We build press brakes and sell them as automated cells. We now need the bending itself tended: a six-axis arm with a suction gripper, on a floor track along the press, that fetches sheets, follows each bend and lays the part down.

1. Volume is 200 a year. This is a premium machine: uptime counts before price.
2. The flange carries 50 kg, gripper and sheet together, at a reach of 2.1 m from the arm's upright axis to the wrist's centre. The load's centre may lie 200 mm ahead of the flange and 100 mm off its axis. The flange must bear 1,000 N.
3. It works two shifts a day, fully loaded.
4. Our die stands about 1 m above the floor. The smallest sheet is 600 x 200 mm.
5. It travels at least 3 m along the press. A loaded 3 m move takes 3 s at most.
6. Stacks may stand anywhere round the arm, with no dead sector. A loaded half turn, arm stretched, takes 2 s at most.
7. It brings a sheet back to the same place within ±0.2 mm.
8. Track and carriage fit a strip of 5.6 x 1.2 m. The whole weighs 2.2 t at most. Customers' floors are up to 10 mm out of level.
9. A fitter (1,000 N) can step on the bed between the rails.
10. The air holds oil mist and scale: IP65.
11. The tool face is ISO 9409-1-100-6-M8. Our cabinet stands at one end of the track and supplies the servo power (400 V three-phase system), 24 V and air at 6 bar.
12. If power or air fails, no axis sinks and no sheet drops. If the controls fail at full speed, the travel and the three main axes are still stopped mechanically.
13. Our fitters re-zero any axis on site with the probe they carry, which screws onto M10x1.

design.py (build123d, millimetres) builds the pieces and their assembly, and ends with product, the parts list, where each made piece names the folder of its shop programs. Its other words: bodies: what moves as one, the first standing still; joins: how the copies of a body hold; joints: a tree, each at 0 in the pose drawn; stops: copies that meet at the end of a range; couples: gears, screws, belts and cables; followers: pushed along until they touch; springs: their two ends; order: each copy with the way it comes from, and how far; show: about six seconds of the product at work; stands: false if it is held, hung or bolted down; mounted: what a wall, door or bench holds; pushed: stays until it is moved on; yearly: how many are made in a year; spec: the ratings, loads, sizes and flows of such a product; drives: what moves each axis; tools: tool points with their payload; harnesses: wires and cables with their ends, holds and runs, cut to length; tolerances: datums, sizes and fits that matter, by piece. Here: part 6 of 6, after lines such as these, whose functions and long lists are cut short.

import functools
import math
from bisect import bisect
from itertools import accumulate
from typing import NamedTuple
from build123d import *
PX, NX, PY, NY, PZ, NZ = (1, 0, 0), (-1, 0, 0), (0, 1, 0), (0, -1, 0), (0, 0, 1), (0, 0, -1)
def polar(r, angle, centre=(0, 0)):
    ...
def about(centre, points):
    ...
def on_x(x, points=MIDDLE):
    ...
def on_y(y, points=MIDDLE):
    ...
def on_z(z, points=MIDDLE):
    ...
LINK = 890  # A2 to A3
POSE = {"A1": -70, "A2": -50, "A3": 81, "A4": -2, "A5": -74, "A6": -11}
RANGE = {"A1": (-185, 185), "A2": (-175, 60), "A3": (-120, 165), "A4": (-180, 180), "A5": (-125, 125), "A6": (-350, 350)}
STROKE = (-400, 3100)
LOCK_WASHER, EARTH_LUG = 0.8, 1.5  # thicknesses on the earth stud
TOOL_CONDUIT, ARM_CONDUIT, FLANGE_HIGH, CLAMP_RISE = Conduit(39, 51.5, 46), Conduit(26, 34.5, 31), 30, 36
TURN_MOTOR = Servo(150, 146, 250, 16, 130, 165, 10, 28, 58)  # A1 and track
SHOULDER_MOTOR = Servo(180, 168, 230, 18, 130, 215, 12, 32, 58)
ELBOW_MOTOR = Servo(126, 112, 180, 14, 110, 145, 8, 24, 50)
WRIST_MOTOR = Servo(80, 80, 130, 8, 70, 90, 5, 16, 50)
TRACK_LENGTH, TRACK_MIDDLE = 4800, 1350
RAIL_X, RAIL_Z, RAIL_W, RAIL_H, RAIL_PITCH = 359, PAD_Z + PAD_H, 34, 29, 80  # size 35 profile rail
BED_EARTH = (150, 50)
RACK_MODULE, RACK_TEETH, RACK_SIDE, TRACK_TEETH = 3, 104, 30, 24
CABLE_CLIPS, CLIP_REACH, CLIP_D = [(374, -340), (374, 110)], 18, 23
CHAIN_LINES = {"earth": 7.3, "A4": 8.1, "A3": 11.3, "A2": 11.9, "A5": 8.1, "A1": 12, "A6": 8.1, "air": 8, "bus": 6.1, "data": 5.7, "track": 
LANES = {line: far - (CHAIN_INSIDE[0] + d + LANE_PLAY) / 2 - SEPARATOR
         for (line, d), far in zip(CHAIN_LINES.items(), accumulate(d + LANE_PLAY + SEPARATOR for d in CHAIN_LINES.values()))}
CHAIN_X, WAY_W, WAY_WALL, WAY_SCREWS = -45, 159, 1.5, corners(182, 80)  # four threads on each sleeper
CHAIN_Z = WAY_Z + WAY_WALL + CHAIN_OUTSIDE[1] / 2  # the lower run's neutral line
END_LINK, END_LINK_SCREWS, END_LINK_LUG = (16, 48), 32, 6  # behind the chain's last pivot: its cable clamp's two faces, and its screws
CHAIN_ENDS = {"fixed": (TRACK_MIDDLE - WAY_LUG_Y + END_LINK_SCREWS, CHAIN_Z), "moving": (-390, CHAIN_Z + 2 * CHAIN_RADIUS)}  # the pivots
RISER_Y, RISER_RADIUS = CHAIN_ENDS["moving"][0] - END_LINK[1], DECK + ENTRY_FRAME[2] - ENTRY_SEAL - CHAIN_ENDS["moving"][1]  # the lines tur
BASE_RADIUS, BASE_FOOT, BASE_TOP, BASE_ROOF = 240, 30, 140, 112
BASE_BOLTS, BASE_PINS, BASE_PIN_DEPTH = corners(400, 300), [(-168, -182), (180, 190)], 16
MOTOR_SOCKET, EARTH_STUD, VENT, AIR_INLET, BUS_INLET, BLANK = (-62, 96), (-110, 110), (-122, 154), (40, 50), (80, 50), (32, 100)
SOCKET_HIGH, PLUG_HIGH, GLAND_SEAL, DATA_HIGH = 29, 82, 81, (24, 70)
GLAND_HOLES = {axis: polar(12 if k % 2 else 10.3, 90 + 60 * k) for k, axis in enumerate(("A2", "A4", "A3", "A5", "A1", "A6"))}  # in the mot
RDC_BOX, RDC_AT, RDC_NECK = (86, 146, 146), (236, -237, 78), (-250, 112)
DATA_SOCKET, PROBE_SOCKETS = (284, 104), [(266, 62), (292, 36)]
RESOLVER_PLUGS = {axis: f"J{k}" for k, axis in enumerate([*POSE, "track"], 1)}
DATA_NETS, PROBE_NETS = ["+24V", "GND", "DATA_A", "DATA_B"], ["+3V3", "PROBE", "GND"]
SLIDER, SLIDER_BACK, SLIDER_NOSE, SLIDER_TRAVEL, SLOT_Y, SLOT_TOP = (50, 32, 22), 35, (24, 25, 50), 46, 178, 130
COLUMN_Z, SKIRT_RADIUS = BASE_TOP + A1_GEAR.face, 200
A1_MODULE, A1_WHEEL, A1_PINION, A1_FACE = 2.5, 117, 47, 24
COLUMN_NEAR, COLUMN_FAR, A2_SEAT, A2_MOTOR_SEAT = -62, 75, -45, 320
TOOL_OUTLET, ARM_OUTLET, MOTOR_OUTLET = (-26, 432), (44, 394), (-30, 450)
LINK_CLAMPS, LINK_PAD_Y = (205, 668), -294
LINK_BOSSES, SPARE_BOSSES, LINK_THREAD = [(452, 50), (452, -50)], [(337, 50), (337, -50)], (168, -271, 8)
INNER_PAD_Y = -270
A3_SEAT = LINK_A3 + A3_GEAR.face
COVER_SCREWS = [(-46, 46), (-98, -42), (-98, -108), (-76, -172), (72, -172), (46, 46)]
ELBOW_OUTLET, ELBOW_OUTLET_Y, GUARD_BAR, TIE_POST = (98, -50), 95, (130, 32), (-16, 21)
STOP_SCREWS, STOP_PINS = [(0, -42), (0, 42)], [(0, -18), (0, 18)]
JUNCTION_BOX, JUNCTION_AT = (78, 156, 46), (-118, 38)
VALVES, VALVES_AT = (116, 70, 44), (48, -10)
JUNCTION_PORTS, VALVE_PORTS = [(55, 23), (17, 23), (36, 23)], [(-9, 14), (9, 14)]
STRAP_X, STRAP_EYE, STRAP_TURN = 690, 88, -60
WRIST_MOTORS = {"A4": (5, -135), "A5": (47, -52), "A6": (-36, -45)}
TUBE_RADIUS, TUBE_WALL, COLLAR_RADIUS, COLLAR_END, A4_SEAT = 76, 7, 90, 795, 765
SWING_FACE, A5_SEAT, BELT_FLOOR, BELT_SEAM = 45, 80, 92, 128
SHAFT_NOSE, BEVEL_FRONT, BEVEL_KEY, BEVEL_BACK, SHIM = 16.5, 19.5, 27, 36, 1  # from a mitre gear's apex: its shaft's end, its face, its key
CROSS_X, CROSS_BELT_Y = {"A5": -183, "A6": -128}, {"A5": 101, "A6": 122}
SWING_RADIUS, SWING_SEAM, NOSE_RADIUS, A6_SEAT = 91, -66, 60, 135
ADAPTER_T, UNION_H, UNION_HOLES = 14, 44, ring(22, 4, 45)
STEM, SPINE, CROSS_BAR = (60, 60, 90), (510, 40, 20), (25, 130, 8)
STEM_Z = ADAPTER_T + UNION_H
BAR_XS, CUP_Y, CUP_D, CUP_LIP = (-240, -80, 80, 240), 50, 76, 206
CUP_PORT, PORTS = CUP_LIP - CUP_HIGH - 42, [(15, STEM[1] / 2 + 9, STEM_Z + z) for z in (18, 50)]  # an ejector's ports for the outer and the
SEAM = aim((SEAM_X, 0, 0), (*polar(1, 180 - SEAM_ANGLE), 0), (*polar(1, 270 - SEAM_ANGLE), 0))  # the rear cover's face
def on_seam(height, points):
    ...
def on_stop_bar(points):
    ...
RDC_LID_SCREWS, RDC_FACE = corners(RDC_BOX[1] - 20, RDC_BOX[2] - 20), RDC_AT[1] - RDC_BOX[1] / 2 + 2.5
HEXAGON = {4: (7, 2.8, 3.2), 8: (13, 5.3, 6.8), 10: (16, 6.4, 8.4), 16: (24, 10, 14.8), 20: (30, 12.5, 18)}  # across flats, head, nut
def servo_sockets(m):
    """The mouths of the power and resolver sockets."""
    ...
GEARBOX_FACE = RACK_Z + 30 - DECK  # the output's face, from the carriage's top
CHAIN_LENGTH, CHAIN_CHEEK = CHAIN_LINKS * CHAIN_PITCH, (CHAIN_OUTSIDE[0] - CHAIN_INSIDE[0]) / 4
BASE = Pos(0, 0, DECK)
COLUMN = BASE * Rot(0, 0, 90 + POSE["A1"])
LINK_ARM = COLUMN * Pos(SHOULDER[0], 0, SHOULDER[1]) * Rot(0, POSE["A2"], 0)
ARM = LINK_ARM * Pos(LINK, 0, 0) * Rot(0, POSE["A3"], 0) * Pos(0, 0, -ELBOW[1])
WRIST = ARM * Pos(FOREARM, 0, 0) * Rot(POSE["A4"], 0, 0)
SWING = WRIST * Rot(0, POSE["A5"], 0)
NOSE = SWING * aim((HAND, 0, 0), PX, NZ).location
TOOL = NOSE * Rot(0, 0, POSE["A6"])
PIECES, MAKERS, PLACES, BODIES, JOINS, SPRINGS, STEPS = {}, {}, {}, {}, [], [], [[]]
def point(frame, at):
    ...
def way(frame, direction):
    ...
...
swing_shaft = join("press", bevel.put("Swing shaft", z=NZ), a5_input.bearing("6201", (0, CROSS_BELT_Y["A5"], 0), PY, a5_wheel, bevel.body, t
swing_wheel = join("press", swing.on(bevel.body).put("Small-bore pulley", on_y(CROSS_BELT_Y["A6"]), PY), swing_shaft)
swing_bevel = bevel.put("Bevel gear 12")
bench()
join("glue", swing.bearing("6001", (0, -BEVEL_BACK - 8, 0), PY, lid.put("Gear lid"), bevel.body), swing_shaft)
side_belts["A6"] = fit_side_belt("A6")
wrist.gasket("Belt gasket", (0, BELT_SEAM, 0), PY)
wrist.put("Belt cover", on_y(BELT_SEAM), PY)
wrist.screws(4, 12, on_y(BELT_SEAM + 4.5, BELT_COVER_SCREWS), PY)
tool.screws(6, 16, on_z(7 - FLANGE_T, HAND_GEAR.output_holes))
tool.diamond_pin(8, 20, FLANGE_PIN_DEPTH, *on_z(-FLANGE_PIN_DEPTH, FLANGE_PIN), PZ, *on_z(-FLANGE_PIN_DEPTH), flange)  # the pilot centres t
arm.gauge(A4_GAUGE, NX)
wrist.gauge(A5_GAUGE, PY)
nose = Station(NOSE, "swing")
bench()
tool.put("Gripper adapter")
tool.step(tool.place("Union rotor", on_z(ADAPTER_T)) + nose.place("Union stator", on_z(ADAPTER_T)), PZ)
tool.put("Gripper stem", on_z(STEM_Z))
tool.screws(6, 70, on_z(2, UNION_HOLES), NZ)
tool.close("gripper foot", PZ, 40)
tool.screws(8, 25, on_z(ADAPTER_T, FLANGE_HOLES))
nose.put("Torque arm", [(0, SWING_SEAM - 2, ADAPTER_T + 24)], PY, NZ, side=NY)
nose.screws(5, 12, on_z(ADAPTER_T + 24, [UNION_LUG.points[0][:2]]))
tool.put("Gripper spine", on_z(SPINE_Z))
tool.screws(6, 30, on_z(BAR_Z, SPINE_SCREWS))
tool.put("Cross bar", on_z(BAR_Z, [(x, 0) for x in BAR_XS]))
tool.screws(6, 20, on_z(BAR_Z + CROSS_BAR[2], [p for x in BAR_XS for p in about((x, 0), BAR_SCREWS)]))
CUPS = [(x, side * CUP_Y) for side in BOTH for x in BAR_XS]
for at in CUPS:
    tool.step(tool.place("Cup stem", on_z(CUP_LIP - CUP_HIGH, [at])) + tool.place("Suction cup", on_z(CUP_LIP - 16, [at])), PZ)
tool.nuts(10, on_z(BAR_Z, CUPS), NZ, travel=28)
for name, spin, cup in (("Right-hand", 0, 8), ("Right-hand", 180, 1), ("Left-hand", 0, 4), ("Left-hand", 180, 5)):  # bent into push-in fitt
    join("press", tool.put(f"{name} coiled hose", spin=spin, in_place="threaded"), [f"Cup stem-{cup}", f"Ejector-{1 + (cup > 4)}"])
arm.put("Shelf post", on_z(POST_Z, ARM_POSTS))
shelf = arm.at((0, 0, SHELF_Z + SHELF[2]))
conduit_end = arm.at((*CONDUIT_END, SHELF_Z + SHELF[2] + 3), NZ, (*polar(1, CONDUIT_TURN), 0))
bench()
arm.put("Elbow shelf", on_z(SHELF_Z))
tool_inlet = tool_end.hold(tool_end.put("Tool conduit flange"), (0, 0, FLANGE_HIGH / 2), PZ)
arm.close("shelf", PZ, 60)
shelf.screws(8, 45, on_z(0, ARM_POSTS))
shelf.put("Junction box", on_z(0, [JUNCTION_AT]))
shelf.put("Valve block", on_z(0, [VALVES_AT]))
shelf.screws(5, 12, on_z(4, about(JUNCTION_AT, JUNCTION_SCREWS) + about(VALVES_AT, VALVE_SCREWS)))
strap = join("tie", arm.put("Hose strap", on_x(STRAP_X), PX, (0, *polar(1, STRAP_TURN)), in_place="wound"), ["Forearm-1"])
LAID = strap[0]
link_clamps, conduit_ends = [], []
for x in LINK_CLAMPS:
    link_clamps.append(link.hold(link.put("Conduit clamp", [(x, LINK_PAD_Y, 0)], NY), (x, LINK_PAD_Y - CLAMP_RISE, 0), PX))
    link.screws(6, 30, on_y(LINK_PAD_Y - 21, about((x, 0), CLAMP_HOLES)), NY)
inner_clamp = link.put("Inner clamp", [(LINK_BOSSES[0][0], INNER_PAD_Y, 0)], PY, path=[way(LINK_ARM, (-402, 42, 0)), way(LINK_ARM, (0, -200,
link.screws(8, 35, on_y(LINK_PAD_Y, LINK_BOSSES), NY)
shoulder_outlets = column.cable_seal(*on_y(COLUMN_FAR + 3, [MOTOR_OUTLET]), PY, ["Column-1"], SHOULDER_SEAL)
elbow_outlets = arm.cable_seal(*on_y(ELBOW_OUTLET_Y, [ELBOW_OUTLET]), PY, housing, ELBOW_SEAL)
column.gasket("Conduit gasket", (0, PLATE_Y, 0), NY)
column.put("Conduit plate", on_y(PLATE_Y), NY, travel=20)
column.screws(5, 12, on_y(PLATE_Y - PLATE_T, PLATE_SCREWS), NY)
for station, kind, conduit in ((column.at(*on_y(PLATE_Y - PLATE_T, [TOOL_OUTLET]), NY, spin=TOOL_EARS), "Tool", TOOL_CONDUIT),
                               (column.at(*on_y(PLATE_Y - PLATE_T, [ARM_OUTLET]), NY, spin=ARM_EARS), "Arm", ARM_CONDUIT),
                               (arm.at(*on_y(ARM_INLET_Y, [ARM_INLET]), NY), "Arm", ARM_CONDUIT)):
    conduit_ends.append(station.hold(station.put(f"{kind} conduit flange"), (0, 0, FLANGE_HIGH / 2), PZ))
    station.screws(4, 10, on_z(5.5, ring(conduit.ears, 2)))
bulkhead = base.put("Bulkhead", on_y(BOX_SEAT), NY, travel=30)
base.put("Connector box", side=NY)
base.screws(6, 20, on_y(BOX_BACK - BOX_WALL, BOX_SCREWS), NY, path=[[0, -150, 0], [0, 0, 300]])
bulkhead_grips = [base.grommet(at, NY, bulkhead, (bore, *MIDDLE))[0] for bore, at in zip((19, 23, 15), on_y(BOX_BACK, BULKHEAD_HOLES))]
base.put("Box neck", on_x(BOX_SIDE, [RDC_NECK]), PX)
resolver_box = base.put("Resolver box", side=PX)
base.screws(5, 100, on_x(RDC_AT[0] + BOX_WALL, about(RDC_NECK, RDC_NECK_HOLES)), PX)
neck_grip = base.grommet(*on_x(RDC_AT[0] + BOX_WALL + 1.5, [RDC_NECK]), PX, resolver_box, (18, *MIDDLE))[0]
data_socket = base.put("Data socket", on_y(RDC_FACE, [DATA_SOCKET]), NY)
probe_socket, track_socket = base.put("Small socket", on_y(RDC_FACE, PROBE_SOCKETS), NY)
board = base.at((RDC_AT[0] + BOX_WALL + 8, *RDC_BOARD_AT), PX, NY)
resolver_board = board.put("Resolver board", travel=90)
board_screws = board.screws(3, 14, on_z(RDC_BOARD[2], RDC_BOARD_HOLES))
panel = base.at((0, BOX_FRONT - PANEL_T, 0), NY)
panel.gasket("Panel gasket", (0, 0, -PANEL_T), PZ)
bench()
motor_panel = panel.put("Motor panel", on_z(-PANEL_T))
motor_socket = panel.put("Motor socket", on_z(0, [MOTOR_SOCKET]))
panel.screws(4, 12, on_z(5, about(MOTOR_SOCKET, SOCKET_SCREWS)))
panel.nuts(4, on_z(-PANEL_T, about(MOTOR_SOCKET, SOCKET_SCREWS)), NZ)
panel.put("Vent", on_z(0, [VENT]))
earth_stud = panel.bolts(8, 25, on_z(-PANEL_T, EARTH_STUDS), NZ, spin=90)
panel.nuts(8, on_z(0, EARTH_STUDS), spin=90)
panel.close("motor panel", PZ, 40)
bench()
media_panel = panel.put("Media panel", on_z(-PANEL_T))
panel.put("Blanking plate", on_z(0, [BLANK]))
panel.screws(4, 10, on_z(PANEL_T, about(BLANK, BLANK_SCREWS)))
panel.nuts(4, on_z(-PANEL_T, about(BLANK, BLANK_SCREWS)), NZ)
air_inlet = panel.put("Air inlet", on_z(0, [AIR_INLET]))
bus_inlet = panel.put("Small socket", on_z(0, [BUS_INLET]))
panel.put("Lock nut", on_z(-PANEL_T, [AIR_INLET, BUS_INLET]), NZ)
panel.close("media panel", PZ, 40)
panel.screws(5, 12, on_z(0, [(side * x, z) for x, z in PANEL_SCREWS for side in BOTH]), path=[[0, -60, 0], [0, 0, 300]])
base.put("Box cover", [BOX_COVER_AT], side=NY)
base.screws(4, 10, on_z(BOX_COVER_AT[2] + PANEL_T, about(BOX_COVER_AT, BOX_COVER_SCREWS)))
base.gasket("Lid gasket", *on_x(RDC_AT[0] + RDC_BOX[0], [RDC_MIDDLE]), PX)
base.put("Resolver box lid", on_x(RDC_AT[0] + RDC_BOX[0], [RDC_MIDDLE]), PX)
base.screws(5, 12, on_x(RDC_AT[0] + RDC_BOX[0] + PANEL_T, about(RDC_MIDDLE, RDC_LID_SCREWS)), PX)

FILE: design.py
arm.gasket("Rear gasket", SEAM.origin, tuple(SEAM.z_dir), tuple(SEAM.x_dir), 90)
arm.put("Rear cover", [SEAM.origin], tuple(SEAM.z_dir), tuple(SEAM.x_dir), travel=90)
arm.screws(5, 14, on_seam(5, COVER_SCREWS), tuple(SEAM.z_dir))

# ---------------------------------------------------------------- The arm goes onto the carriage's pins, and the track's lines onto the arm
base.close("robot", PZ, 60)
for x, y in BASE_BOLTS:
    way_out = [[0, 0, 62], [2 * x, 80 * (y < 0), 0]]
    base.put("Washer M20", [(x, y, BASE_FOOT)], path=way_out)
    base.bolts(20, 60, [(x, y, BASE_FOOT + 3)], path=way_out)
LUG_SEAT = HEXAGON[8][2] + LOCK_WASHER  # the earth lead's lug is clamped between the lock washer and a second nut
earth_washer = panel.put("Lock washer M8", on_z(HEXAGON[8][2], [EARTH_STUD]))
panel.nuts(8, on_z(LUG_SEAT + EARTH_LUG, [EARTH_STUD]))
motor_plug = panel.put("Motor plug", on_z(SOCKET_HIGH, [MOTOR_SOCKET]))
data_plug = base.put("Data plug", on_y(RDC_FACE - DATA_HIGH[0], [DATA_SOCKET]), NY)
clips = base.put("Cable clip", on_z(0, CABLE_CLIPS))
clip_screws = base.screws(6, 12, on_z(1.6, CABLE_CLIPS))
tool.put("Workpiece", on_z(CUP_LIP), x=PY)


# ================================================================ Wiring
# All of it comes from the controller's cabinet, which stands apart, through a steel duct and the energy chain:
#   400 V three-phase   seven inverters: A1 and track 12 A (30 A peak), A2 16 A (36), A3 6.5 A (16), A4 to A6 2.4 A (6). Screened servo cables, whose screens
#                       the plugs' shells clamp, run to the track motor and to the heavy-duty plug at the base. There the phases of A1 to A3 have the 40 A contacts.
#                       Fine-stranded cores go on inside the earthed castings and the conduit; where they leave for the A1 to A3 motors they have a jacket, which
#                       the grommets and the plugs' glands seal on. Under A1 each bundle lies in braid, in a loose turn that winds and unwinds with the column.
#   24 V, 6 A           seven brake outputs, on a 600 V pair beside each motor's phases. The stop button, the enabling switch and the gate
#                       act on the cabinet's two-channel safety board, which takes the torque off the inverters and drops these outputs.
#   24 V, 1 A           the resolver board, with RS-485 in the data cable. J1 to J7 read the resolvers and winding sensors, J9 the zeroing probe.
#   24 V, 2 A           the I/O module on the elbow, with CAN in the bus cable. It switches the valves and reads the pressure switch, and through
#                       the union's slip ring it reads the two vacuum switches and works the blow-off valves.
#   Air, 6 bar          base, valve terminal, rotary union, two ejectors, eight cups. The supply valve is open without power and the ejectors'
#                       non-return valves keep the vacuum without air, so only the blow-off signal lets the sheet go.
#   Earth               16 mm2 to the stud at the base and to the bolt on the bed, and a core to each motor.
MOTOR_CABLES = {"A1": (2.5, 12, 1), "A2": (4, 16, 1.2), "A3": (1.5, 6.5, 0.8), **{axis: (0.75, 2.4, 0.5) for axis in WRIST_MOTORS}, "track": (2.5, 12, 1)}  # mm2, amps, brake's amps
JACKET_INSIDE, FORK_INSIDE = 24, 56  # from a grommet: where the jackets begin, and where the bundle parts for its holes
COLOURS = ("brown", "white", "blue", "black", "grey", "pink", "green", "yellow")
BUS_NETS = ["SCREEN", "+24V_IO", "0V_IO", "CAN_H", "CAN_L"]  # by pin, to CiA 303-1
VALVE_NETS = ["+24V_IO", None, "0V_IO", "IO_LINK"]  # to IEC 61131-9
GRIPPER_NETS = ["+24V_IO", "BLOW_OFF", "0V_IO", "VACUUM_1", "VACUUM_2"]


def resolver_nets(axis):
    name, bank = axis.upper(), 1 + list(RESOLVER_PLUGS).index(axis) // 4
    return [f"EXC{bank}_P", f"EXC{bank}_N", f"SIN_{name}_P", f"SIN_{name}_N", f"COS_{name}_P", f"COS_{name}_N", f"TEMP_{name}", "GND", "SCREEN"]


def lead(station, *points):
    return [point(station.frame, at) for at in points]


def terminal(station, on, by, at, out, **more):
    return {"on": on, "by": by, "at": point(station.frame, at), "out": way(station.frame, out), **more}


def motor_plugs(axis, motor):
    station, (power, resolver) = MOTORS[axis], servo_sockets(motor)
    kinds, out = (("Mini-Fit 2x3", "Micro-Fit 2x5"), NZ) if motor is WRIST_MOTOR else (("M23 6", "M17 9"), PZ)
    return {f"{axis} {use}": terminal(station, SERVOS[axis][0], kind, at, out, row=way(station.frame, PY), keyed="lengths and labels", fitted_in_place=kind == "M23 6")
            for use, kind, at in zip(("power", "resolver"), kinds, (power, resolver))}


def motor_cores(axis, first=0):
    """In the order of a 5 + PE insert: U, V, earth, the brake, W. first: the pins before its own, in a connector for all motors."""
    (size, amps, brake), name = MOTOR_CABLES[axis], axis.upper()
    cores = [(f"U_{name}", "brown", size, amps), (f"V_{name}", "black", size, amps), ("PE", "green-yellow", size, 0),
             (f"BRAKE_{name}", "red", 0.5, brake), ("BRAKE_0V", "blue", 0.5, brake), (f"W_{name}", "grey", size, amps)]
    return [[net, str(first + k), str(k), f"{colour} {mm2} mm2", current] for k, (net, colour, mm2, current) in enumerate(cores, 1)]


def motor_wires(axis, start, end):
    return [[net, f"{start}.{a}", f"{end}.{b}", f"{core} flex 600 V", amps] for net, a, b, core, amps in motor_cores(axis, 6 * list(POSE).index(axis))]


def servo_cable(start, end, cores, kind="screened chain"):
    brakes = f"+{len(cores) - 4}x0.5" * (len(cores) > 4)
    return {"kind": f"4x{cores[0][3].split()[1]}{brakes} {kind} cable 600 V", "from": start, "to": end, "cores": cores}


def chain_cores(axis):
    """A2's brake pair goes in A3's cable, which keeps A2's thin enough for the chain's bend."""
    a2 = motor_cores("A2")
    return {"A2": a2[:3] + a2[5:], "A3": motor_cores("A3") + [[net, pin, pin, *rest] for pin, (net, _, _, *rest) in zip("78", a2[3:5])]}.get(axis, motor_cores(axis))


def cable(kind, start, end, nets, amps, first=1):
    """nets: by pin, with None for a pin that stays empty."""
    return {"kind": kind, "from": start, "to": end,
            "cores": [[net, str(first + k), str(k + 1), "screen" if net == "SCREEN" else COLOURS[k], amps * (net != "SCREEN")] for k, net in enumerate(nets) if net]}


def resolver_cable(axis, start, end, pins=9):
    return cable("4x2x0.14 screened robot cable grey", start, end, resolver_nets(axis)[:pins], 0.05) | {"d": 6}


def leads(start, end, nets):
    return [[net, f"{start}.{k}", f"{end}.{k}", f"AWG24 {colour}", 0.2] for k, (net, colour) in enumerate(zip(nets, COLOURS), 1)]


def hose(d, start, end):
    return {"kind": f"PU hose {d}x{max(d - 2, 2.5)} blue", "d": d, "from": start, "to": end}


def covered(cover, *via):
    return {"via": list(via), "cover": cover} if cover else list(via)


def closed_later(holds):
    """Each closes round the laid harness when its own piece is put."""
    return {name: hold | {"after": hold["by"]} for name, hold in holds.items()}


def slack_turn(r, z, sweep):
    """A bundle's way from the bulkhead round the floor of the base: it lies loose there, so that A1 twists it over its whole length."""
    return lead(base, *on_z(z, [polar(r, math.copysign(angle, sweep) - 90) for angle in range(45, abs(sweep) + 1, 45)]))


def jacket_end(hold, body):
    """Inside the wall, ahead of the grommet."""
    return {"by": "strip", "body": body, "at": [round(p - JACKET_INSIDE * u, 3) for p, u in zip(hold["at"], hold["along"])], "along": hold["along"]}


def through_wall(fork, axis, power, resolver):
    """The runs from a fork inside a casting to a motor outside it; power, resolver: each one's length and points beyond the grommet."""
    return [[fork, 34, f"{axis} jacket"], [f"{axis} jacket", JACKET_INSIDE, f"{axis} power outlet", *power, f"{axis} power"],
            [fork, 58, f"{axis} resolver outlet", *resolver, f"{axis} resolver"]]


tool_outlet, arm_outlet, arm_inlet = conduit_ends
BEFORE_COVERS, BOARD, OUTLETS, JACKETED = board_screws[-1], resolver_board[0], shoulder_outlets | elbow_outlets, ("A1", "A2", "A3")
ARM_HARNESS = {
    "name": "Arm", "after": LAID,
    "ends": {"base": terminal(panel, motor_panel[0], "heavy-duty 40", (*MOTOR_SOCKET, -12), NZ, drawn=motor_socket[0], amps=40, mm2=6, fitted_in_place=True),
             **{f"{axis} board": {"board": BOARD, "ref": RESOLVER_PLUGS[axis], "keyed": "labels", "after": BEFORE_COVERS, "fitted_in_place": True} for axis in POSE},
             **motor_plugs("A1", TURN_MOTOR), **motor_plugs("A2", SHOULDER_MOTOR), **motor_plugs("A3", ELBOW_MOTOR),
             **{f"{axis} jacket": jacket_end(OUTLETS[f"{axis} power outlet"], MOTORS[axis].body) for axis in JACKETED},
             **{name: plug for axis in WRIST_MOTORS for name, plug in motor_plugs(axis, WRIST_MOTOR).items()}},
    "holds": {"box": {"at": point(BASE, (-25, -268, 78)), "along": PY}, "rear tie": arm.hold(tie_post, (-190, TIE_POST[0] - 13, TIE_POST[1]), PX, "tie"),
              "shoulder fork": {"at": point(COLUMN, *on_y(COLUMN_FAR + 3 - FORK_INSIDE, [MOTOR_OUTLET])), "along": way(COLUMN, PY)},
              "elbow fork": {"at": point(ARM, *on_y(ELBOW_OUTLET_Y - FORK_INSIDE, [ELBOW_OUTLET])), "along": way(ARM, PY)},
              **closed_later({"neck": neck_grip, "shoulder grip": bulkhead_grips[0], "arm grip": bulkhead_grips[1], "column": arm_outlet, "arm": arm_inlet, **OUTLETS,
                              "link": link.hold(inner_clamp, (LINK_BOSSES[0][0], INNER_PAD_Y + CLAMP_RISE, 0), PX)})},
    "runs": [
        ["base", 57, "box"], covered("tape", "box", 300, *lead(base, (10, -275, 110), (90, -255, 112), (160, *RDC_NECK)), "neck"),
        *(["neck", 132 + 2 * abs(k - 2), *lead(base, (298, -265 + 7 * k, 83)), f"{axis} board"] for k, axis in enumerate(POSE)),
        ["box", 80, "shoulder grip"], ["box", 81, "arm grip"],
        covered("braid", "shoulder grip", 1010, *slack_turn(148, 14, -135), *lead(base, (-20, 122, 14), (8, 60, 50), (-10, 22, 110), (-14, 16, 160)),
                *lead(column, (-18, 0, 330), (-26, -14, 410)), "shoulder fork"),
        *through_wall("shoulder fork", "A1", (305, *lead(column, (-80, 145, 440), (-170, 125, 465))), (255, *lead(column, (-70, 135, 462), (-150, 120, 485)))),
        *through_wall("shoulder fork", "A2", (420, *lead(column, (-10, 200, 470), (55, 340, 545))), (430, *lead(column, (-15, 200, 490), (50, 345, 575)))),
        covered("braid", "arm grip", 900, *lead(base, (-20, -140, 45)), *slack_turn(105, 18, -135), *lead(base, (-28, 58, 22), (-8, 8, 55), (-2, -16, 110), (0, -18, 160)),
                *lead(column, (12, -16, 320), (34, -18, 385)), "column"),
        covered(f"conduit {ARM_CONDUIT.bore}", "column", 840, *lead(link, (-215, -170, -25), (-142, -245, -64), (-32, -250, -63), (30, -240, -42), (105, -215, -12), (250, -222, 0)), "link"),
        covered(f"conduit {ARM_CONDUIT.bore}", "link", 790, *lead(link, (680, -225, 0), (810, -250, -9), (872, -275, -40), (936, -275, -94), (986, -235, -172)), "arm"),
        covered("tape", "arm", 210, *lead(arm, (195, -35, -30), (125, 2, -50)), "elbow fork"), *through_wall("elbow fork", "A3", [70], [82]),
        covered("tape", "arm", 490, *lead(arm, (200, -45, 18), (130, -20, 48), (-40, -16, 50)), "rear tie"),
        *(covered("tape" * (use == "power"), "rear tie", length, *lead(arm, (-232, -27, -4), at), f"{axis} {use}")
          for axis, length, at in (("A4", 205, (-250, -10, -80)), ("A5", 165, (-240, 0, -50)), ("A6", 150, (-246, -34, -44))) for use in ("power", "resolver"))],
    "wires": [wire for axis in POSE for wire in motor_wires(axis, "base", f"{axis} jacket" if axis in JACKETED else f"{axis} power")],
    "cables": [*(resolver_cable(axis, f"{axis} board", f"{axis} resolver") for axis in POSE),
               *(servo_cable(f"{axis} jacket", f"{axis} power", motor_cores(axis), "robot") for axis in JACKETED)]}

junction, valves = shelf.at((*JUNCTION_AT, 0)), shelf.at((*VALVES_AT, 0))
bus_port, valve_port, gripper_port = (terminal(junction, "Junction box-1", kind, at, PX) for kind, at in zip(("M12 5", "M12 4", "M12 8"), on_x(JUNCTION_BOX[0] / 2 + 12, JUNCTION_PORTS)))
air_in, air_out = (terminal(valves, "Valve block-1", "fitting", at, PX) for at in on_x(VALVES[0] / 2 + 1, VALVE_PORTS))
TOOL_HARNESS = {
    "name": "Tool supply", "after": LAID,
    "ends": {"bus": terminal(panel, media_panel[0], "M12 8", (*BUS_INLET, -10), NZ, drawn=bus_inlet[0], fitted_in_place=True),
             "air": terminal(panel, air_inlet[0], "fitting", (*AIR_INLET, -14), NZ), "module": bus_port, "valves": air_in},
    "holds": {**closed_later({"grip": bulkhead_grips[2], "column": tool_outlet, "lower clamp": link_clamps[0], "upper clamp": link_clamps[1]}), "shelf": tool_inlet},
    "runs": [
        ["bus", 155, "grip"], ["air", 146, "grip"],
        covered("braid", "grip", 880, *slack_turn(135, 20, 90), *lead(base, (95, 45, 25), (40, 32, 65), (18, 16, 115), (14, 14, 160)), *lead(column, (10, 18, 330), (0, 14, 400), (-14, -24, 428)), "column"),
        covered(f"conduit {TOOL_CONDUIT.bore}", "column", 665, *lead(link, (-232, -170, 62), (-190, -285, 30), (-115, -322, -20), (-30, -332, -42), (70, -332, -36)), "lower clamp"),
        covered(f"conduit {TOOL_CONDUIT.bore}", "lower clamp", LINK_CLAMPS[1] - LINK_CLAMPS[0] + 1, "upper clamp"),
        covered(f"conduit {TOOL_CONDUIT.bore}", "upper clamp", 948, *lead(link, (753, -332, -3), (827, -332, -46), (918, -300, -138)), *lead(arm, (395, -130, 85), (420, 0, 108)), "shelf"),
        ["shelf", 540, *lead(arm, (285, 205, 92), (245, 238, 116), (225, 200, 138), (215, 30, 146), (175, -19, 136)), "valves"],
        ["shelf", 515, *lead(arm, (280, 205, 92), (225, 240, 114), (180, 195, 134), (110, 110, 136), (60, 93, 138)), "module"]],
    "cables": [cable("4x0.34 screened robot cable", "bus", "module", BUS_NETS, 1), hose(8, "air", "valves")]}


def socket_leads(name, socket, kind, at, ref, nets, length, *way_there):
    """From a socket in the resolver box's wall to the board."""
    inside = terminal(base, resolver_box[0], kind, *on_y(RDC_FACE + 10, [at]), PY, drawn=socket, keyed="labels")
    return {"name": name, "after": BEFORE_COVERS, "ends": {"socket": inside, "board": {"board": BOARD, "ref": ref, "keyed": "labels"}},
            "runs": [covered("twisted", "socket", length, *lead(base, *way_there), "board")], "wires": leads("socket", "board", nets)}


def air_line(name, d, start, end, *via, **holds):
    return {"name": name, "ends": {"in": start, "out": end}, "holds": holds, "runs": [["in", *via, "out"]], "cables": [hose(d, "in", "out")]}


def cup_line(k, x, y):
    """From an ejector to an inner cup."""
    port = (math.copysign(PORTS[1][0], x), math.copysign(PORTS[1][1], y), PORTS[1][2])
    start = terminal(tool, f"Ejector-{1 + (y > 0)}", "fitting", port, PX if x > 0 else NX)
    return air_line(f"Cup hose {k}", 4, start, terminal(tool, f"Cup stem-{k}", "fitting", (x, y, CUP_PORT), NZ), 85)


def ejector_cable(k, side):
    """From the slip ring to an ejector's valve and switch."""
    out = (*polar(side, 55), 0)
    ends = {"ring": terminal(tool, "Union rotor-1", "lead", (*polar(41 * side, 55), STEM_Z - 8), out),
            "ejector": terminal(tool, f"Ejector-{k}", "M8 4", (8 * side, side * (STEM[1] / 2 + 18), STEM_Z + 58), (0, side, 0), exit=way(TOOL, (side, 0, 0)))}
    return {"name": f"Ejector cable {k}", "ends": ends, "runs": [["ring", 100, "ejector"]],
            "cables": [cable("4x0.25 cable", "ring", "ejector", [*GRIPPER_NETS[:3], GRIPPER_NETS[2 + k]], 0.1)]}

GRIPPER_HARNESS = {
    "name": "Gripper supply",
    "ends": {"valves": air_out, "module": gripper_port, "union": terminal(nose, "Union stator-1", "fitting", (0, 41, ADAPTER_T + 16), PY),
             "ring": terminal(nose, "Union stator-1", "lead", (*polar(41, 105), ADAPTER_T + 16), PY)},
    "holds": {"eye": arm.hold(strap, (STRAP_X, *polar(STRAP_EYE, STRAP_TURN)), PX), "fork": {"at": point(NOSE, (-5, 85, ADAPTER_T + 14)), "along": way(NOSE, PY)}},
    "runs": [["valves", 675, *lead(arm, (240, 40, 128), (340, 76, 50), (480, 82, -20), (610, 55, -66)), "eye"],
             ["module", 815, *lead(arm, (60, 70, 128), (170, 52, 126), (245, 48, 128), (340, 84, 50), (480, 90, -20), (610, 60, -70)), "eye"],
             covered("braid", "eye", 990, *lead(wrist, (-250, 110, -110), (-130, 200, -70), (0, 215, 50), (55, 150, 185)), "fork"),
             ["fork", 45, "union"], ["fork", 46, "ring"]],
    "cables": [hose(6, "valves", "union"), cable("5x0.25 robot cable", "module", "ring", GRIPPER_NETS, 0.2)]}


NUMBERS = {line: k for k, line in enumerate(CHAIN_LINES, 1)}
CABINET = {line: f"cabinet {k}" for line, k in NUMBERS.items()}
CHAIN_GRIPS = {"entry": bed_grips, "anchor": fixed_grips, "carriage": moving_grips, "deck": deck_grips}


def chain_runs(line, *onward):
    """One line's way from the cabinet through duct and chain onto the carriage, and on from there."""
    entry, anchor, moving, deck = (f"{place} {NUMBERS[line]}" for place in CHAIN_GRIPS)
    riser = on_x(CHAIN_X + LANES[line], [polar(RISER_RADIUS, -angle, (RISER_Y, CHAIN_ENDS["moving"][1] + RISER_RADIUS)) for angle in (105, 120, 135, 150, 165)])
    return [[CABINET[line], 80, entry], {"via": [entry, round(math.dist(bed_grips[line]["at"], fixed_grips[line]["at"])), anchor], "in": "Cable duct-1"},
            {"via": [anchor, CHAIN_LENGTH + 2 * END_LINK_SCREWS, moving], "chain": True}, {"via": [moving, 124, *riser, deck], "in": "Riser duct-1"}, [deck, *onward]]


def track_harness(lines, ends, runs, holds=(), **contents):
    """lines: those of the energy chain that it has. It bears the number of the first."""
    cabinet = {CABINET[line]: {"by": "open", "at": [CHAIN_X + LANES[line], bed_grips[line]["at"][1] - 80, CHAIN_Z], "out": PY} for line in lines}
    return {"name": f"Track {min(map(NUMBERS.get, lines))}", "after": clip_screws[-1], "ends": cabinet | ends, "runs": runs, **contents,
            "holds": {f"{place} {NUMBERS[line]}": grips[line] for line in lines for place, grips in CHAIN_GRIPS.items()} | dict(holds)}


def track_line(line, end, length, *way_there, **contents):
    return track_harness([line], {line: end}, chain_runs(line, length, *lead(base, *way_there), line), **contents)


TRACK_HARNESSES = [
    track_harness(POSE,
                  {f"{axis} gland": terminal(panel, motor_socket[0], "heavy-duty 8", *on_z(SOCKET_HIGH + GLAND_SEAL, about(MOTOR_SOCKET, [at])), PZ, drawn=motor_plug[0],
                                             amps=40 if axis in JACKETED else 10, mm2=6 if axis in JACKETED else 2.5, keyed="one hood", fitted_in_place=True) for axis, at in GLAND_HOLES.items()},
                  [run for axis, (_, z) in GLAND_HOLES.items() for run in chain_runs(axis, round(133 + 0.8 * z), f"{axis} gland")],
                  cables=[servo_cable(CABINET[axis], f"{axis} gland", chain_cores(axis)) for axis in POSE]),
    track_harness(["track"],
                  {"seventh": terminal(base, track_socket, "M12 8", *on_y(RDC_FACE - 16, PROBE_SOCKETS[1:]), NY, keyed="labels"), **motor_plugs("track", TURN_MOTOR)},
                  [*chain_runs("track", 535, *lead(base, (60, -525, 70), (170, -545, 20), (270, -500, 8), (350, -420, 8)), "near clip"),
                   ["seventh", 195, *lead(base, (300, -410, 30), (345, -405, 16)), "near clip"], ["near clip", 455, "far clip"],
                   ["far clip", 470, *lead(base, (335, 190, 10), (250, 228, 30), (150, 240, 50), (122, 315, 85)), "track power"],
                   ["far clip", 435, *lead(base, (330, 185, 14), (245, 222, 42), (165, 232, 65), (140, 280, 100)), "track resolver"]],
                  {name: base.hold([clip], (x - CLIP_REACH, y, CLIP_D / 2), PY) for name, clip, (x, y) in zip(("near clip", "far clip"), clips, CABLE_CLIPS)},
                  cables=[servo_cable(CABINET["track"], "track power", motor_cores("track")), resolver_cable("track", "seventh", "track resolver", 8)]),  # the M12 plug's shell takes this one's screen
    track_line("earth", terminal(panel, earth_stud[0], "ring M8", (*EARTH_STUD, LUG_SEAT), NY, row=NY), 280, (-109, -468, 66), (-109, -400, 35), (-110, -345, 38),
               after=earth_washer[0], wires=[["PE", CABINET["earth"] + ".1", "earth.1", "16 mm2 flex green-yellow"]]),
    track_line("air", terminal(panel, air_inlet[0], "fitting", (*AIR_INLET, 14), PZ), 230, (2, -470, 62), (35, -390, 52), cables=[hose(8, CABINET["air"], "air")]),
    track_line("bus", terminal(panel, bus_inlet[0], "M12 8", (*BUS_INLET, 16), PZ, keyed="labels", fitted_in_place=True), 208, (20, -485, 58), (70, -430, 52),
               cables=[cable("4x0.34 screened chain cable", CABINET["bus"], "bus", BUS_NETS, 1)]),
    track_line("data", terminal(base, data_socket[0], "heavy-duty 5", *on_y(RDC_FACE - sum(DATA_HIGH), [DATA_SOCKET]), NY, drawn=data_plug[0], fitted_in_place=True),
               432, (40, -498, 52), (160, -500, 10), (275, -480, 70), cables=[cable("4x0.34 screened chain cable grey", CABINET["data"], "data", DATA_NETS, 0.4)])]
HARNESSES = [
    socket_leads("Track resolver leads", track_socket, "M12 8", PROBE_SOCKETS[1], RESOLVER_PLUGS["track"], resolver_nets("track")[:8], 140, (300, -260, 28), (292, -205, 38)),
    ARM_HARNESS, TOOL_HARNESS, *TRACK_HARNESSES,
    socket_leads("Data leads", data_socket[0], "heavy-duty 5", DATA_SOCKET, "J8", DATA_NETS, 135, (288, -280, 85), (285, -215, 62)),
    socket_leads("Probe leads", probe_socket, "M12 8", PROBE_SOCKETS[0], "J9", PROBE_NETS, 125, (270, -265, 76), (278, -215, 88)),
    {"name": "Bed earth", "wires": [["PE", "cabinet.1", "bolt.1", "16 mm2 flex green-yellow"]], "runs": [["cabinet", 165, "bolt"]],
     "ends": {"cabinet": {"by": "open", "at": [-BED_EARTH[0], TRACK_MIDDLE - TRACK_LENGTH / 2 - 130, 5], "out": PY},
              "bolt": terminal(track_ends[0], bed_earth[0], "ring M8", (*BED_EARTH, -LOCK_WASHER), NY, row=NY)}},
    {"name": "Valve cable", "ends": {"module": valve_port, "valves": terminal(valves, "Valve block-1", "lead", (-10, 0, VALVES[2]), PZ)},
     "runs": [["module", 180, *lead(valves, (-30, 62, 45), (-12, 35, 88)), "valves"]], "cables": [cable("3x0.34 cable", "module", "valves", VALVE_NETS, 0.3)]},
    GRIPPER_HARNESS, *(ejector_cable(k, side) for k, side in enumerate(BOTH, 1)),
    *(air_line(f"Ejector hose {k}", 4, terminal(tool, "Union rotor-1", "fitting", (0, side * 41, STEM_Z - 8), (0, side, 0)),
               terminal(tool, f"Ejector-{k}", "fitting", (0, side * (STEM[1] / 2 + 18), STEM_Z + 42), (0, side, 0)), 76) for k, side in enumerate(BOTH, 1)),
    *(cup_line(k, *at) for k, at in enumerate(CUPS, 1) if at[0] in BAR_XS[1:3])]


# ================================================================ Motion
def hinge(name, on, moves, frame, at=(0, 0, 0), axis=PZ):
    travel = {"range": [limit - POSE[name] for limit in RANGE[name]]} if name in RANGE else {}
    return {"name": name, "type": "hinge", "on": on, "moves": moves, "at": point(frame, at), "axis": way(frame, axis), **travel}


def spindle(name, on, frame, at=(0, 0, 0), axis=PZ):
    return hinge(name, on, name, frame, at, axis)


def geared(follows, drive, ratio, first, second, **more):
    return {"follows": follows, "drive": drive, "ratio": ratio, "between": [first, second], **more}


def belted(follows, drive, first, second, belt):
    return {"follows": follows, "drive": drive, "between": first + second, "belt": belt[0]}


def driven(joint, rated, peak, speed, **more):
    return {"joint": joint, "by": [SERVOS[joint][0], SERVOS[joint][-1]], "rated": rated, "peak": peak, "speed": speed, "brake": True, **more}


def pose(track, *angles):
    return {"track": track, **{axis: angle - POSE[axis] for axis, angle in zip(POSE, angles)}}

def copies(name):
    piece = MAKERS[name]()
    return [place * piece for place in PLACES[name]]


if __name__ == "__main__":
    assembly = Compound(children=[
        *copies("Floor pad"),  # Floor pad
        *copies("Sleeper"),  # Sleeper
        *copies("Beam"),  # Beam
        *copies("Gusset"),  # Gusset
        *copies("Rail pad"),  # Rail pad
        *copies("Rack ledge"),  # Rack ledge
        *copies("End plate"),  # End plate
        *copies("Nut M20"),  # Nut M20
        *copies("Bolt M20x70"),  # Bolt M20x70
        *copies("Washer M20"),  # Washer M20
        *copies("Floor anchor"),  # Floor anchor
        *copies("Washer M16"),  # Washer M16
        *copies("Nut M16"),  # Nut M16
        *copies("Tread plate"),  # Tread plate
        *copies("Screw M6x14"),  # Screw M6x14
        *copies("Cable duct"),  # Cable duct
        *copies("Chain trough"),  # Chain trough
        *copies("Tray post"),  # Tray post
        *copies("Glide tray"),  # Glide tray
        *copies("Screw M8x16"),  # Screw M8x16
        *copies("Energy chain fixed link"),  # Energy chain fixed link
        *copies("Energy chain moving link"),  # Energy chain moving link
        *copies("Energy chain"),  # Energy chain
        *copies("Riser duct"),  # Riser duct
        *copies("Screw M8x25"),  # Screw M8x25
        *copies("Cable entry frame"),  # Cable entry frame
        *copies("Screw M5x25"),  # Screw M5x25
        *copies("Rack"),  # Rack
        *copies("Screw M8x35"),  # Screw M8x35
        *copies("Rail"),  # Rail
        *copies("Rail block"),  # Rail block
        *copies("Screw M8x30"),  # Screw M8x30
        *copies("Track buffer"),  # Track buffer
        *copies("Lock washer M8"),  # Lock washer M8
        *copies("Bolt M8x16"),  # Bolt M8x16
        *copies("Carriage"),  # Carriage
        *copies("Gauge holder"),  # Gauge holder
        *copies("Bolt M10x45"),  # Bolt M10x45
        *copies("Zeroing gauge"),  # Zeroing gauge
        *copies("Gauge spring"),  # Gauge spring
        *copies("Gauge pin"),  # Gauge pin
        *copies("Gauge clip"),  # Gauge clip
        *copies("Rack brush"),  # Rack brush
        *copies("Lubricator"),  # Lubricator
        *copies("Screw M10x30"),  # Screw M10x30
        *copies("Bolt M8x20"),  # Bolt M8x20
        *copies("Gearbox case"),  # Gearbox case
        *copies("Gearbox output"),  # Gearbox output
        *copies("Gearbox input"),  # Gearbox input
        *copies("Track pinion"),  # Track pinion
        *copies("Washer M10"),  # Washer M10
        *copies("Screw M10x35"),  # Screw M10x35
        *copies("Push block"),  # Push block
        *copies("Nut M8"),  # Nut M8
        *copies("Bolt M8x35"),  # Bolt M8x35
        *copies("Turn motor housing"),  # Turn motor housing
        *copies("Turn motor brake"),  # Turn motor brake
        *copies("Turn motor resolver"),  # Turn motor resolver
        *copies("Turn motor rotor"),  # Turn motor rotor
        *copies("Pin 12x40"),  # Pin 12x40
        *copies("Diamond pin 12x40"),  # Diamond pin 12x40
        *copies("Column"),  # Column
        *copies("Sleeve seal"),  # Sleeve seal
        *copies("A1 reducer case"),  # A1 reducer case
        *copies("A1 reducer output"),  # A1 reducer output
        *copies("A1 reducer input"),  # A1 reducer input
        *copies("A1 reducer O-ring"),  # A1 reducer O-ring
        *copies("Centre gear"),  # Centre gear
        *copies("Screw M6x20"),  # Screw M6x20
        *copies("Screw M10x45"),  # Screw M10x45
        *copies("Stop tooth"),  # Stop tooth
        *copies("Stop dog"),  # Stop dog
        *copies("Screw M10x60"),  # Screw M10x60
        *copies("Base"),  # Base
        *copies("O-ring 140x3"),  # O-ring 140x3
        *copies("Port plug M16"),  # Port plug M16
        *copies("Crush tube"),  # Crush tube
        *copies("Slider buffer"),  # Slider buffer
        *copies("Stop slider"),  # Stop slider
        *copies("Stop keeper"),  # Stop keeper
        *copies("Gauge post"),  # Gauge post
        *copies("Screw M12x50"),  # Screw M12x50
        *copies("Cable sleeve"),  # Cable sleeve
        *copies("O-ring 97x2"),  # O-ring 97x2
        *copies("Screw M5x12"),  # Screw M5x12
        *copies("Sleeve liner"),  # Sleeve liner
        *copies("Screw M4x8"),  # Screw M4x8
        *copies("A1 pinion"),  # A1 pinion
        *copies("Set screw M6x8"),  # Set screw M6x8
        *copies("Oil plug"),  # Oil plug
        *copies("Port plug M10"),  # Port plug M10
        *copies("Screw plug M8"),  # Screw plug M8
        *copies("Sealing plug 9"),  # Sealing plug 9
        *copies("A2 reducer case"),  # A2 reducer case
        *copies("A2 reducer output"),  # A2 reducer output
        *copies("A2 reducer input"),  # A2 reducer input
        *copies("A2 reducer O-ring"),  # A2 reducer O-ring
        *copies("Shoulder motor housing"),  # Shoulder motor housing
        *copies("Shoulder motor brake"),  # Shoulder motor brake
        *copies("Shoulder motor resolver"),  # Shoulder motor resolver
        *copies("Shoulder motor seal"),  # Shoulder motor seal
        *copies("Shoulder motor rotor"),  # Shoulder motor rotor
        *copies("Shoulder drive shaft"),  # Shoulder drive shaft
        *copies("Screw M12x35"),  # Screw M12x35
        *copies("Link arm"),  # Link arm
        *copies("Stop buffer"),  # Stop buffer
        *copies("Arm housing"),  # Arm housing
        *copies("Shaft seal"),  # Shaft seal
        *copies("A3 reducer case"),  # A3 reducer case
        *copies("A3 reducer output"),  # A3 reducer output
        *copies("A3 reducer input"),  # A3 reducer input
        *copies("A3 reducer O-ring"),  # A3 reducer O-ring
        *copies("Pin 12x30"),  # Pin 12x30
        *copies("Stop bar"),  # Stop bar
        *copies("Screw M12x70"),  # Screw M12x70
        *copies("Forearm"),  # Forearm
        *copies("Wrist reducer case"),  # Wrist reducer case
        *copies("Wrist reducer output"),  # Wrist reducer output
        *copies("Wrist reducer input"),  # Wrist reducer input
        *copies("Wrist reducer O-ring"),  # Wrist reducer O-ring
        *copies("Screw M6x35"),  # Screw M6x35
        *copies("Screw M8x45"),  # Screw M8x45
        *copies("Motor plate"),  # Motor plate
        *copies("Bearing 627 outer"),  # Bearing 627 outer
        *copies("Bearing 627 inner"),  # Bearing 627 inner
        *copies("Wrist motor housing"),  # Wrist motor housing
        *copies("Wrist motor brake"),  # Wrist motor brake
        *copies("Wrist motor resolver"),  # Wrist motor resolver
        *copies("Wrist motor rotor"),  # Wrist motor rotor
        *copies("Motor pulley"),  # Motor pulley
        *copies("Set screw M4x6"),  # Set screw M4x6
        *copies("Screw M5x16"),  # Screw M5x16
        *copies("Long motor pulley"),  # Long motor pulley
        *copies("Bridge post"),  # Bridge post
        *copies("A6 shaft"),  # A6 shaft
        *copies("Snap ring 10"),  # Snap ring 10
        *copies("Bearing 6700 outer"),  # Bearing 6700 outer
        *copies("Bearing 6700 inner"),  # Bearing 6700 inner
        *copies("Small-bore pulley"),  # Small-bore pulley
        *copies("Belt 265"),  # Belt 265
        *copies("A5 shaft"),  # A5 shaft
        *copies("Snap ring 20"),  # Snap ring 20
        *copies("Bearing 6704 outer"),  # Bearing 6704 outer
        *copies("Bearing 6704 inner"),  # Bearing 6704 inner
        *copies("Bearing 6804 outer"),  # Bearing 6804 outer
        *copies("Bearing 6804 inner"),  # Bearing 6804 inner
        *copies("Tube pulley"),  # Tube pulley
        *copies("Belt 290"),  # Belt 290
        *copies("A4 shaft"),  # A4 shaft
        *copies("Bearing 6906 outer"),  # Bearing 6906 outer
        *copies("Bearing 6906 inner"),  # Bearing 6906 inner
        *copies("Bearing bridge"),  # Bearing bridge
        *copies("Bearing pulley"),  # Bearing pulley
        *copies("Belt 420"),  # Belt 420
        *copies("Screw M6x90"),  # Screw M6x90
        *copies("Lip seal 28x38x5"),  # Lip seal 28x38x5
        *copies("Wrist housing"),  # Wrist housing
        *copies("A5 quill"),  # A5 quill
        *copies("Bearing 3905 outer"),  # Bearing 3905 outer
        *copies("Bearing 3905 inner"),  # Bearing 3905 inner
        *copies("Shim pack 20"),  # Shim pack 20
        *copies("Key 6x4x12"),  # Key 6x4x12
        *copies("Bevel gear 20"),  # Bevel gear 20
        *copies("Circlip 20"),  # Circlip 20
        *copies("A6 stub"),  # A6 stub
        *copies("Circlip 12"),  # Circlip 12
        *copies("Shim pack 12"),  # Shim pack 12
        *copies("Key 4x4x12"),  # Key 4x4x12
        *copies("Left-hand bevel gear 12"),  # Left-hand bevel gear 12
        *copies("Lip seal 12x18x4"),  # Lip seal 12x18x4
        *copies("Bearing 6701 outer"),  # Bearing 6701 outer
        *copies("Bearing 6701 inner"),  # Bearing 6701 inner
        *copies("Bearing 6900 outer"),  # Bearing 6900 outer
        *copies("Bearing 6900 inner"),  # Bearing 6900 inner
        *copies("Sealing plug 22"),  # Sealing plug 22
        *copies("O-ring 54x3"),  # O-ring 54x3
        *copies("Washer M6"),  # Washer M6
        *copies("Screw M6x25"),  # Screw M6x25
        *copies("Sealing plug 12"),  # Sealing plug 12
        *copies("Tie post"),  # Tie post
        *copies("Elbow motor housing"),  # Elbow motor housing
        *copies("Elbow motor brake"),  # Elbow motor brake
        *copies("Elbow motor resolver"),  # Elbow motor resolver
        *copies("Elbow motor rotor"),  # Elbow motor rotor
        *copies("Elbow drive shaft"),  # Elbow drive shaft
        *copies("Bearing block"),  # Bearing block
        *copies("Lip seal 15x24x7"),  # Lip seal 15x24x7
        *copies("Cross shaft"),  # Cross shaft
        *copies("Bearing 6001 outer"),  # Bearing 6001 outer
        *copies("Bearing 6001 inner"),  # Bearing 6001 inner
        *copies("Bevel gear 12"),  # Bevel gear 12
        *copies("Long cross shaft"),  # Long cross shaft
        *copies("O-ring 90x2"),  # O-ring 90x2
        *copies("A5 input sleeve"),  # A5 input sleeve
        *copies("Belt 520"),  # Belt 520
        *copies("Idler eccentric"),  # Idler eccentric
        *copies("Bearing 62204 outer"),  # Bearing 62204 outer
        *copies("Bearing 62204 inner"),  # Bearing 62204 inner
        *copies("Swing housing"),  # Swing housing
        *copies("A6 input shaft"),  # A6 input shaft
        *copies("Bearing 6802 outer"),  # Bearing 6802 outer
        *copies("Bearing 6802 inner"),  # Bearing 6802 inner
        *copies("Lip seal 17x24x5"),  # Lip seal 17x24x5
        *copies("Hand reducer case"),  # Hand reducer case
        *copies("Hand reducer output"),  # Hand reducer output
        *copies("Hand reducer input"),  # Hand reducer input
        *copies("Hand reducer O-ring"),  # Hand reducer O-ring
        *copies("Swing shaft"),  # Swing shaft
        *copies("Bearing 6201 outer"),  # Bearing 6201 outer
        *copies("Bearing 6201 inner"),  # Bearing 6201 inner
        *copies("Gear lid"),  # Gear lid
        *copies("O-ring 111x2"),  # O-ring 111x2
        *copies("Belt 410"),  # Belt 410
        *copies("Idler foot"),  # Idler foot
        *copies("Screw M6x55"),  # Screw M6x55
        *copies("Belt gasket"),  # Belt gasket
        *copies("Belt cover"),  # Belt cover
        *copies("Screw M4x12"),  # Screw M4x12
        *copies("Swing cover"),  # Swing cover
        *copies("Screw M5x14"),  # Screw M5x14
        *copies("Tool flange"),  # Tool flange
        *copies("Screw M6x16"),  # Screw M6x16
        *copies("Diamond pin 8x20"),  # Diamond pin 8x20
        *copies("Gripper adapter"),  # Gripper adapter
        *copies("Union rotor"),  # Union rotor
        *copies("Union stator"),  # Union stator
        *copies("Gripper stem"),  # Gripper stem
        *copies("Screw M6x70"),  # Screw M6x70
        *copies("Torque arm"),  # Torque arm
        *copies("Pin 4x20"),  # Pin 4x20
        *copies("Diamond pin 4x20"),  # Diamond pin 4x20
        *copies("Gauge arm"),  # Gauge arm
        *copies("Ejector"),  # Ejector
        *copies("Screw M4x25"),  # Screw M4x25
        *copies("Gripper spine"),  # Gripper spine
        *copies("Screw M6x30"),  # Screw M6x30
        *copies("Cross bar"),  # Cross bar
        *copies("Cup stem"),  # Cup stem
        *copies("Suction cup"),  # Suction cup
        *copies("Nut M10"),  # Nut M10
        *copies("Right-hand coiled hose"),  # Right-hand coiled hose
        *copies("Left-hand coiled hose"),  # Left-hand coiled hose
        *copies("Shelf post"),  # Shelf post
        *copies("Elbow shelf"),  # Elbow shelf
        *copies("Conduit bracket"),  # Conduit bracket
        *copies("Screw M6x10"),  # Screw M6x10
        *copies("Tool conduit flange"),  # Tool conduit flange
        *copies("Screw M4x14"),  # Screw M4x14
        *copies("Nut M4"),  # Nut M4
        *copies("Junction box"),  # Junction box
        *copies("Valve block"),  # Valve block
        *copies("Hose strap"),  # Hose strap
        *copies("Conduit clamp"),  # Conduit clamp
        *copies("Inner clamp"),  # Inner clamp
        *copies("Grommet 32x11.1+13.3+5.6+5.6"),  # Grommet 32x11.1+13.3+5.6+5.6
        *copies("Grommet 32x9.1+5.6"),  # Grommet 32x9.1+5.6
        *copies("Conduit gasket"),  # Conduit gasket
        *copies("Conduit plate"),  # Conduit plate
        *copies("Screw M4x10"),  # Screw M4x10
        *copies("Arm conduit flange"),  # Arm conduit flange
        *copies("Bulkhead"),  # Bulkhead
        *copies("Connector box"),  # Connector box
        *copies("Grommet 32x19"),  # Grommet 32x19
        *copies("Grommet 32x23"),  # Grommet 32x23
        *copies("Grommet 32x15"),  # Grommet 32x15
        *copies("Box neck"),  # Box neck
        *copies("Resolver box"),  # Resolver box
        *copies("Screw M5x100"),  # Screw M5x100
        *copies("Grommet 32x18"),  # Grommet 32x18
        *copies("Data socket"),  # Data socket
        *copies("Small socket"),  # Small socket
        *copies("Board spacer"),  # Board spacer
        *copies("Resolver board"),  # Resolver board
        *copies("Screw M3x14"),  # Screw M3x14
        *copies("Panel gasket"),  # Panel gasket
        *copies("Motor panel"),  # Motor panel
        *copies("Motor socket"),  # Motor socket
        *copies("Vent"),  # Vent
        *copies("Bolt M8x25"),  # Bolt M8x25
        *copies("Media panel"),  # Media panel
        *copies("Blanking plate"),  # Blanking plate
        *copies("Air inlet"),  # Air inlet
        *copies("Lock nut"),  # Lock nut
        *copies("Box cover"),  # Box cover
        *copies("Lid gasket"),  # Lid gasket
        *copies("Resolver box lid"),  # Resolver box lid
        *copies("Rear gasket"),  # Rear gasket
        *copies("Rear cover"),  # Rear cover
        *copies("Bolt M20x60"),  # Bolt M20x60
        *copies("Motor plug"),  # Motor plug
        *copies("Data plug"),  # Data plug
        *copies("Cable clip"),  # Cable clip
        *copies("Screw M6x12"),  # Screw M6x12
        *copies("Workpiece"),  # Workpiece
    ])

product = {
    "name": "Six-axis press brake tending arm on a floor track",
    "yearly": 200,
    "pieces": PIECES,
    "bodies": BODIES,
    "joins": JOINS,
    "order": STEPS[0],
    "stands": False,
    "mounted": floor_pads + anchors,

    "joints": [
        {"name": "track", "type": "slide", "on": "track", "moves": "carriage", "at": [RAIL_X, 0, RAIL_Z + RAIL_H], "axis": PY, "range": STROKE},
        hinge("A1", "carriage", "column", COLUMN, (0, 0, COLUMN_Z)),
        hinge("A2", "column", "link arm", LINK_ARM, (0, A2_SEAT, 0), PY),
        hinge("A3", "link arm", "arm", LINK_ARM, (LINK, A3_SEAT, 0), PY),
        hinge("A4", "arm", "wrist", ARM, (A4_SEAT, 0, 0), PX),
        hinge("A5", "wrist", "swing", WRIST, (0, A5_SEAT, 0), PY),
        hinge("A6", "swing", "flange", SWING, (A6_SEAT, 0, 0), PX),
        {"name": "A1 stop", "type": "slide", "on": "carriage", "moves": "stop slider", "at": point(BASE, (0, SLOT_Y, SLOT_TOP - SLIDER[2] / 2)), "axis": PX, "range": [-SLIDER_TRAVEL, SLIDER_TRAVEL]},
        spindle("track pinion", "carriage", gearbox.frame, (0, 0, GEARBOX_FACE)),
        *(spindle(f"{axis} rotor", motor.body, motor.frame) for axis, motor in MOTORS.items()),
        spindle("A1 input", "column", COLUMN, (0, 0, COLUMN_Z)),
        spindle("A4 shaft", "arm", ARM, axis=PX),
        *(spindle(f"{axis} shaft", "wrist", WRIST, (x, 0, 0), PX) for axis, x in CROSS_X.items()),  # their tails also run in the arm
        *(spindle(f"{axis} cross shaft", "wrist", WRIST, (x, A5_SEAT, 0), PY) for axis, x in CROSS_X.items()),
        spindle("A5 input", "wrist", WRIST, (0, A5_SEAT, 0), PY),
        spindle("swing shaft", "swing", SWING, (0, -BEVEL_BACK, 0), PY),
        spindle("A6 input", "swing", SWING, (BEVEL_BACK, 0, 0), PX)],
    "stops": [{"joint": "A1 stop", "at": side * SLIDER_TRAVEL, "between": [*stop_slider, buffer]} for side, buffer in zip(BOTH, slider_buffers)],
    "followers": [{"joint": "A1 stop", "between": stop_slider + stop_tooth, "pushed": True}],
    "springs": SPRINGS,
    # Both pins of the stop bar take the blow, so both are round, and their holes are held to close positions
    "tolerances": {name: {"features": [{"at": at, "size": "H7", "position": 0.02} for at in holes]}
                   for name, holes in (("Stop bar", on_z(6, STOP_PINS)), ("Arm housing", on_y(A3_SEAT + 6, on_stop_bar(STOP_PINS))))},
    "couples": [
        geared("track pinion", "track", -math.degrees(2 / (RACK_MODULE * TRACK_TEETH)), "Track pinion-1", "Rack-1"),  # it rolls on over all four racks
        geared("track rotor", "track pinion", -7, "Gearbox input-1", "Gearbox output-1", unit=True),
        geared("A1 input", "A1", 35, "A1 reducer input-1", "A1 reducer output-1", unit=True),
        geared("A1 rotor", "A1 input", A1_WHEEL / A1_PINION, "A1 pinion-1", "Centre gear-1"),
        geared("A2 rotor", "A2", -161, "A2 reducer input-1", "A2 reducer output-1", unit=True),
        geared("A3 rotor", "A3", 141, "A3 reducer input-1", "A3 reducer output-1", unit=True),
        geared("A4 shaft", "A4", -100, a4_gear[2], a4_gear[1], unit=True),
        geared("A5 input", "A5", -100, a5_gear[2], a5_gear[1], unit=True),
        geared("A6 input", "A6", -80, a6_gear[2], a6_gear[1], unit=True),
        geared("swing shaft", "A6 input", 1, *swing_bevel, *a6_bevel),
        belted("A5 cross shaft", "A5 input", cross_wheels["A5"], a5_wheel, side_belts["A5"]),
        belted("A6 cross shaft", "swing shaft", cross_wheels["A6"], swing_wheel, side_belts["A6"]),
        *(geared(f"{axis} shaft", f"{axis} cross shaft", 1, *drivers[axis], *cross_bevels[axis]) for axis in CROSS_X),
        *(belted(f"{axis} rotor", f"{axis} shaft", motor_wheels[axis], wheels[axis], belts[axis]) for axis in WRIST_MOTORS)],
    "drives": [  # rated: the motor's torque x ratio x efficiency, or the reducer's rating if that is less
        driven("track", 3000, 7000, 1500), driven("A1", 1350, 3380, 180), driven("A2", 3000, 6500, 165), driven("A3", 1140, 2800, 175),
        driven("A4", 220, 500, 250), driven("A5", 220, 500, 250, **{"with": "A4"}),
        driven("A6", 120, 240, 360, **{"with": "A5"})],  # its motor turns with A4 as well
    "tools": [{"on": "Tool flange-1", "at": point(TOOL, (0, 0, 0)), "payload_kg": 50}],
    "harnesses": HARNESSES,
    "show": [
        {"move": pose(0, -70, -48, 88, 0, -115, 0), "seconds": 0.8},
        {"move": pose(300, -60, -85, 115, 0, -100, 40), "seconds": 1},
        {"move": pose(2200, 60, -65, 100, 175, -55, 90), "seconds": 2.2},
        {"move": pose(0, -70, -48, 88, 0, -115, 0), "seconds": 2.4},
        {"move": pose(0, *POSE.values()), "seconds": 1}],
    "spec": {"grams": 1670000,
             "volts": 400, "ip": 65, "mates": [["Tool flange-1", "PCD 100"]],
             "loads": [{"on": "Tool flange-1", "newtons": 1000, "way": NZ}, {"on": "Tread plate-3", "newtons": 1000, "way": NZ}]},  # the payload at 2 g; a fitter
}
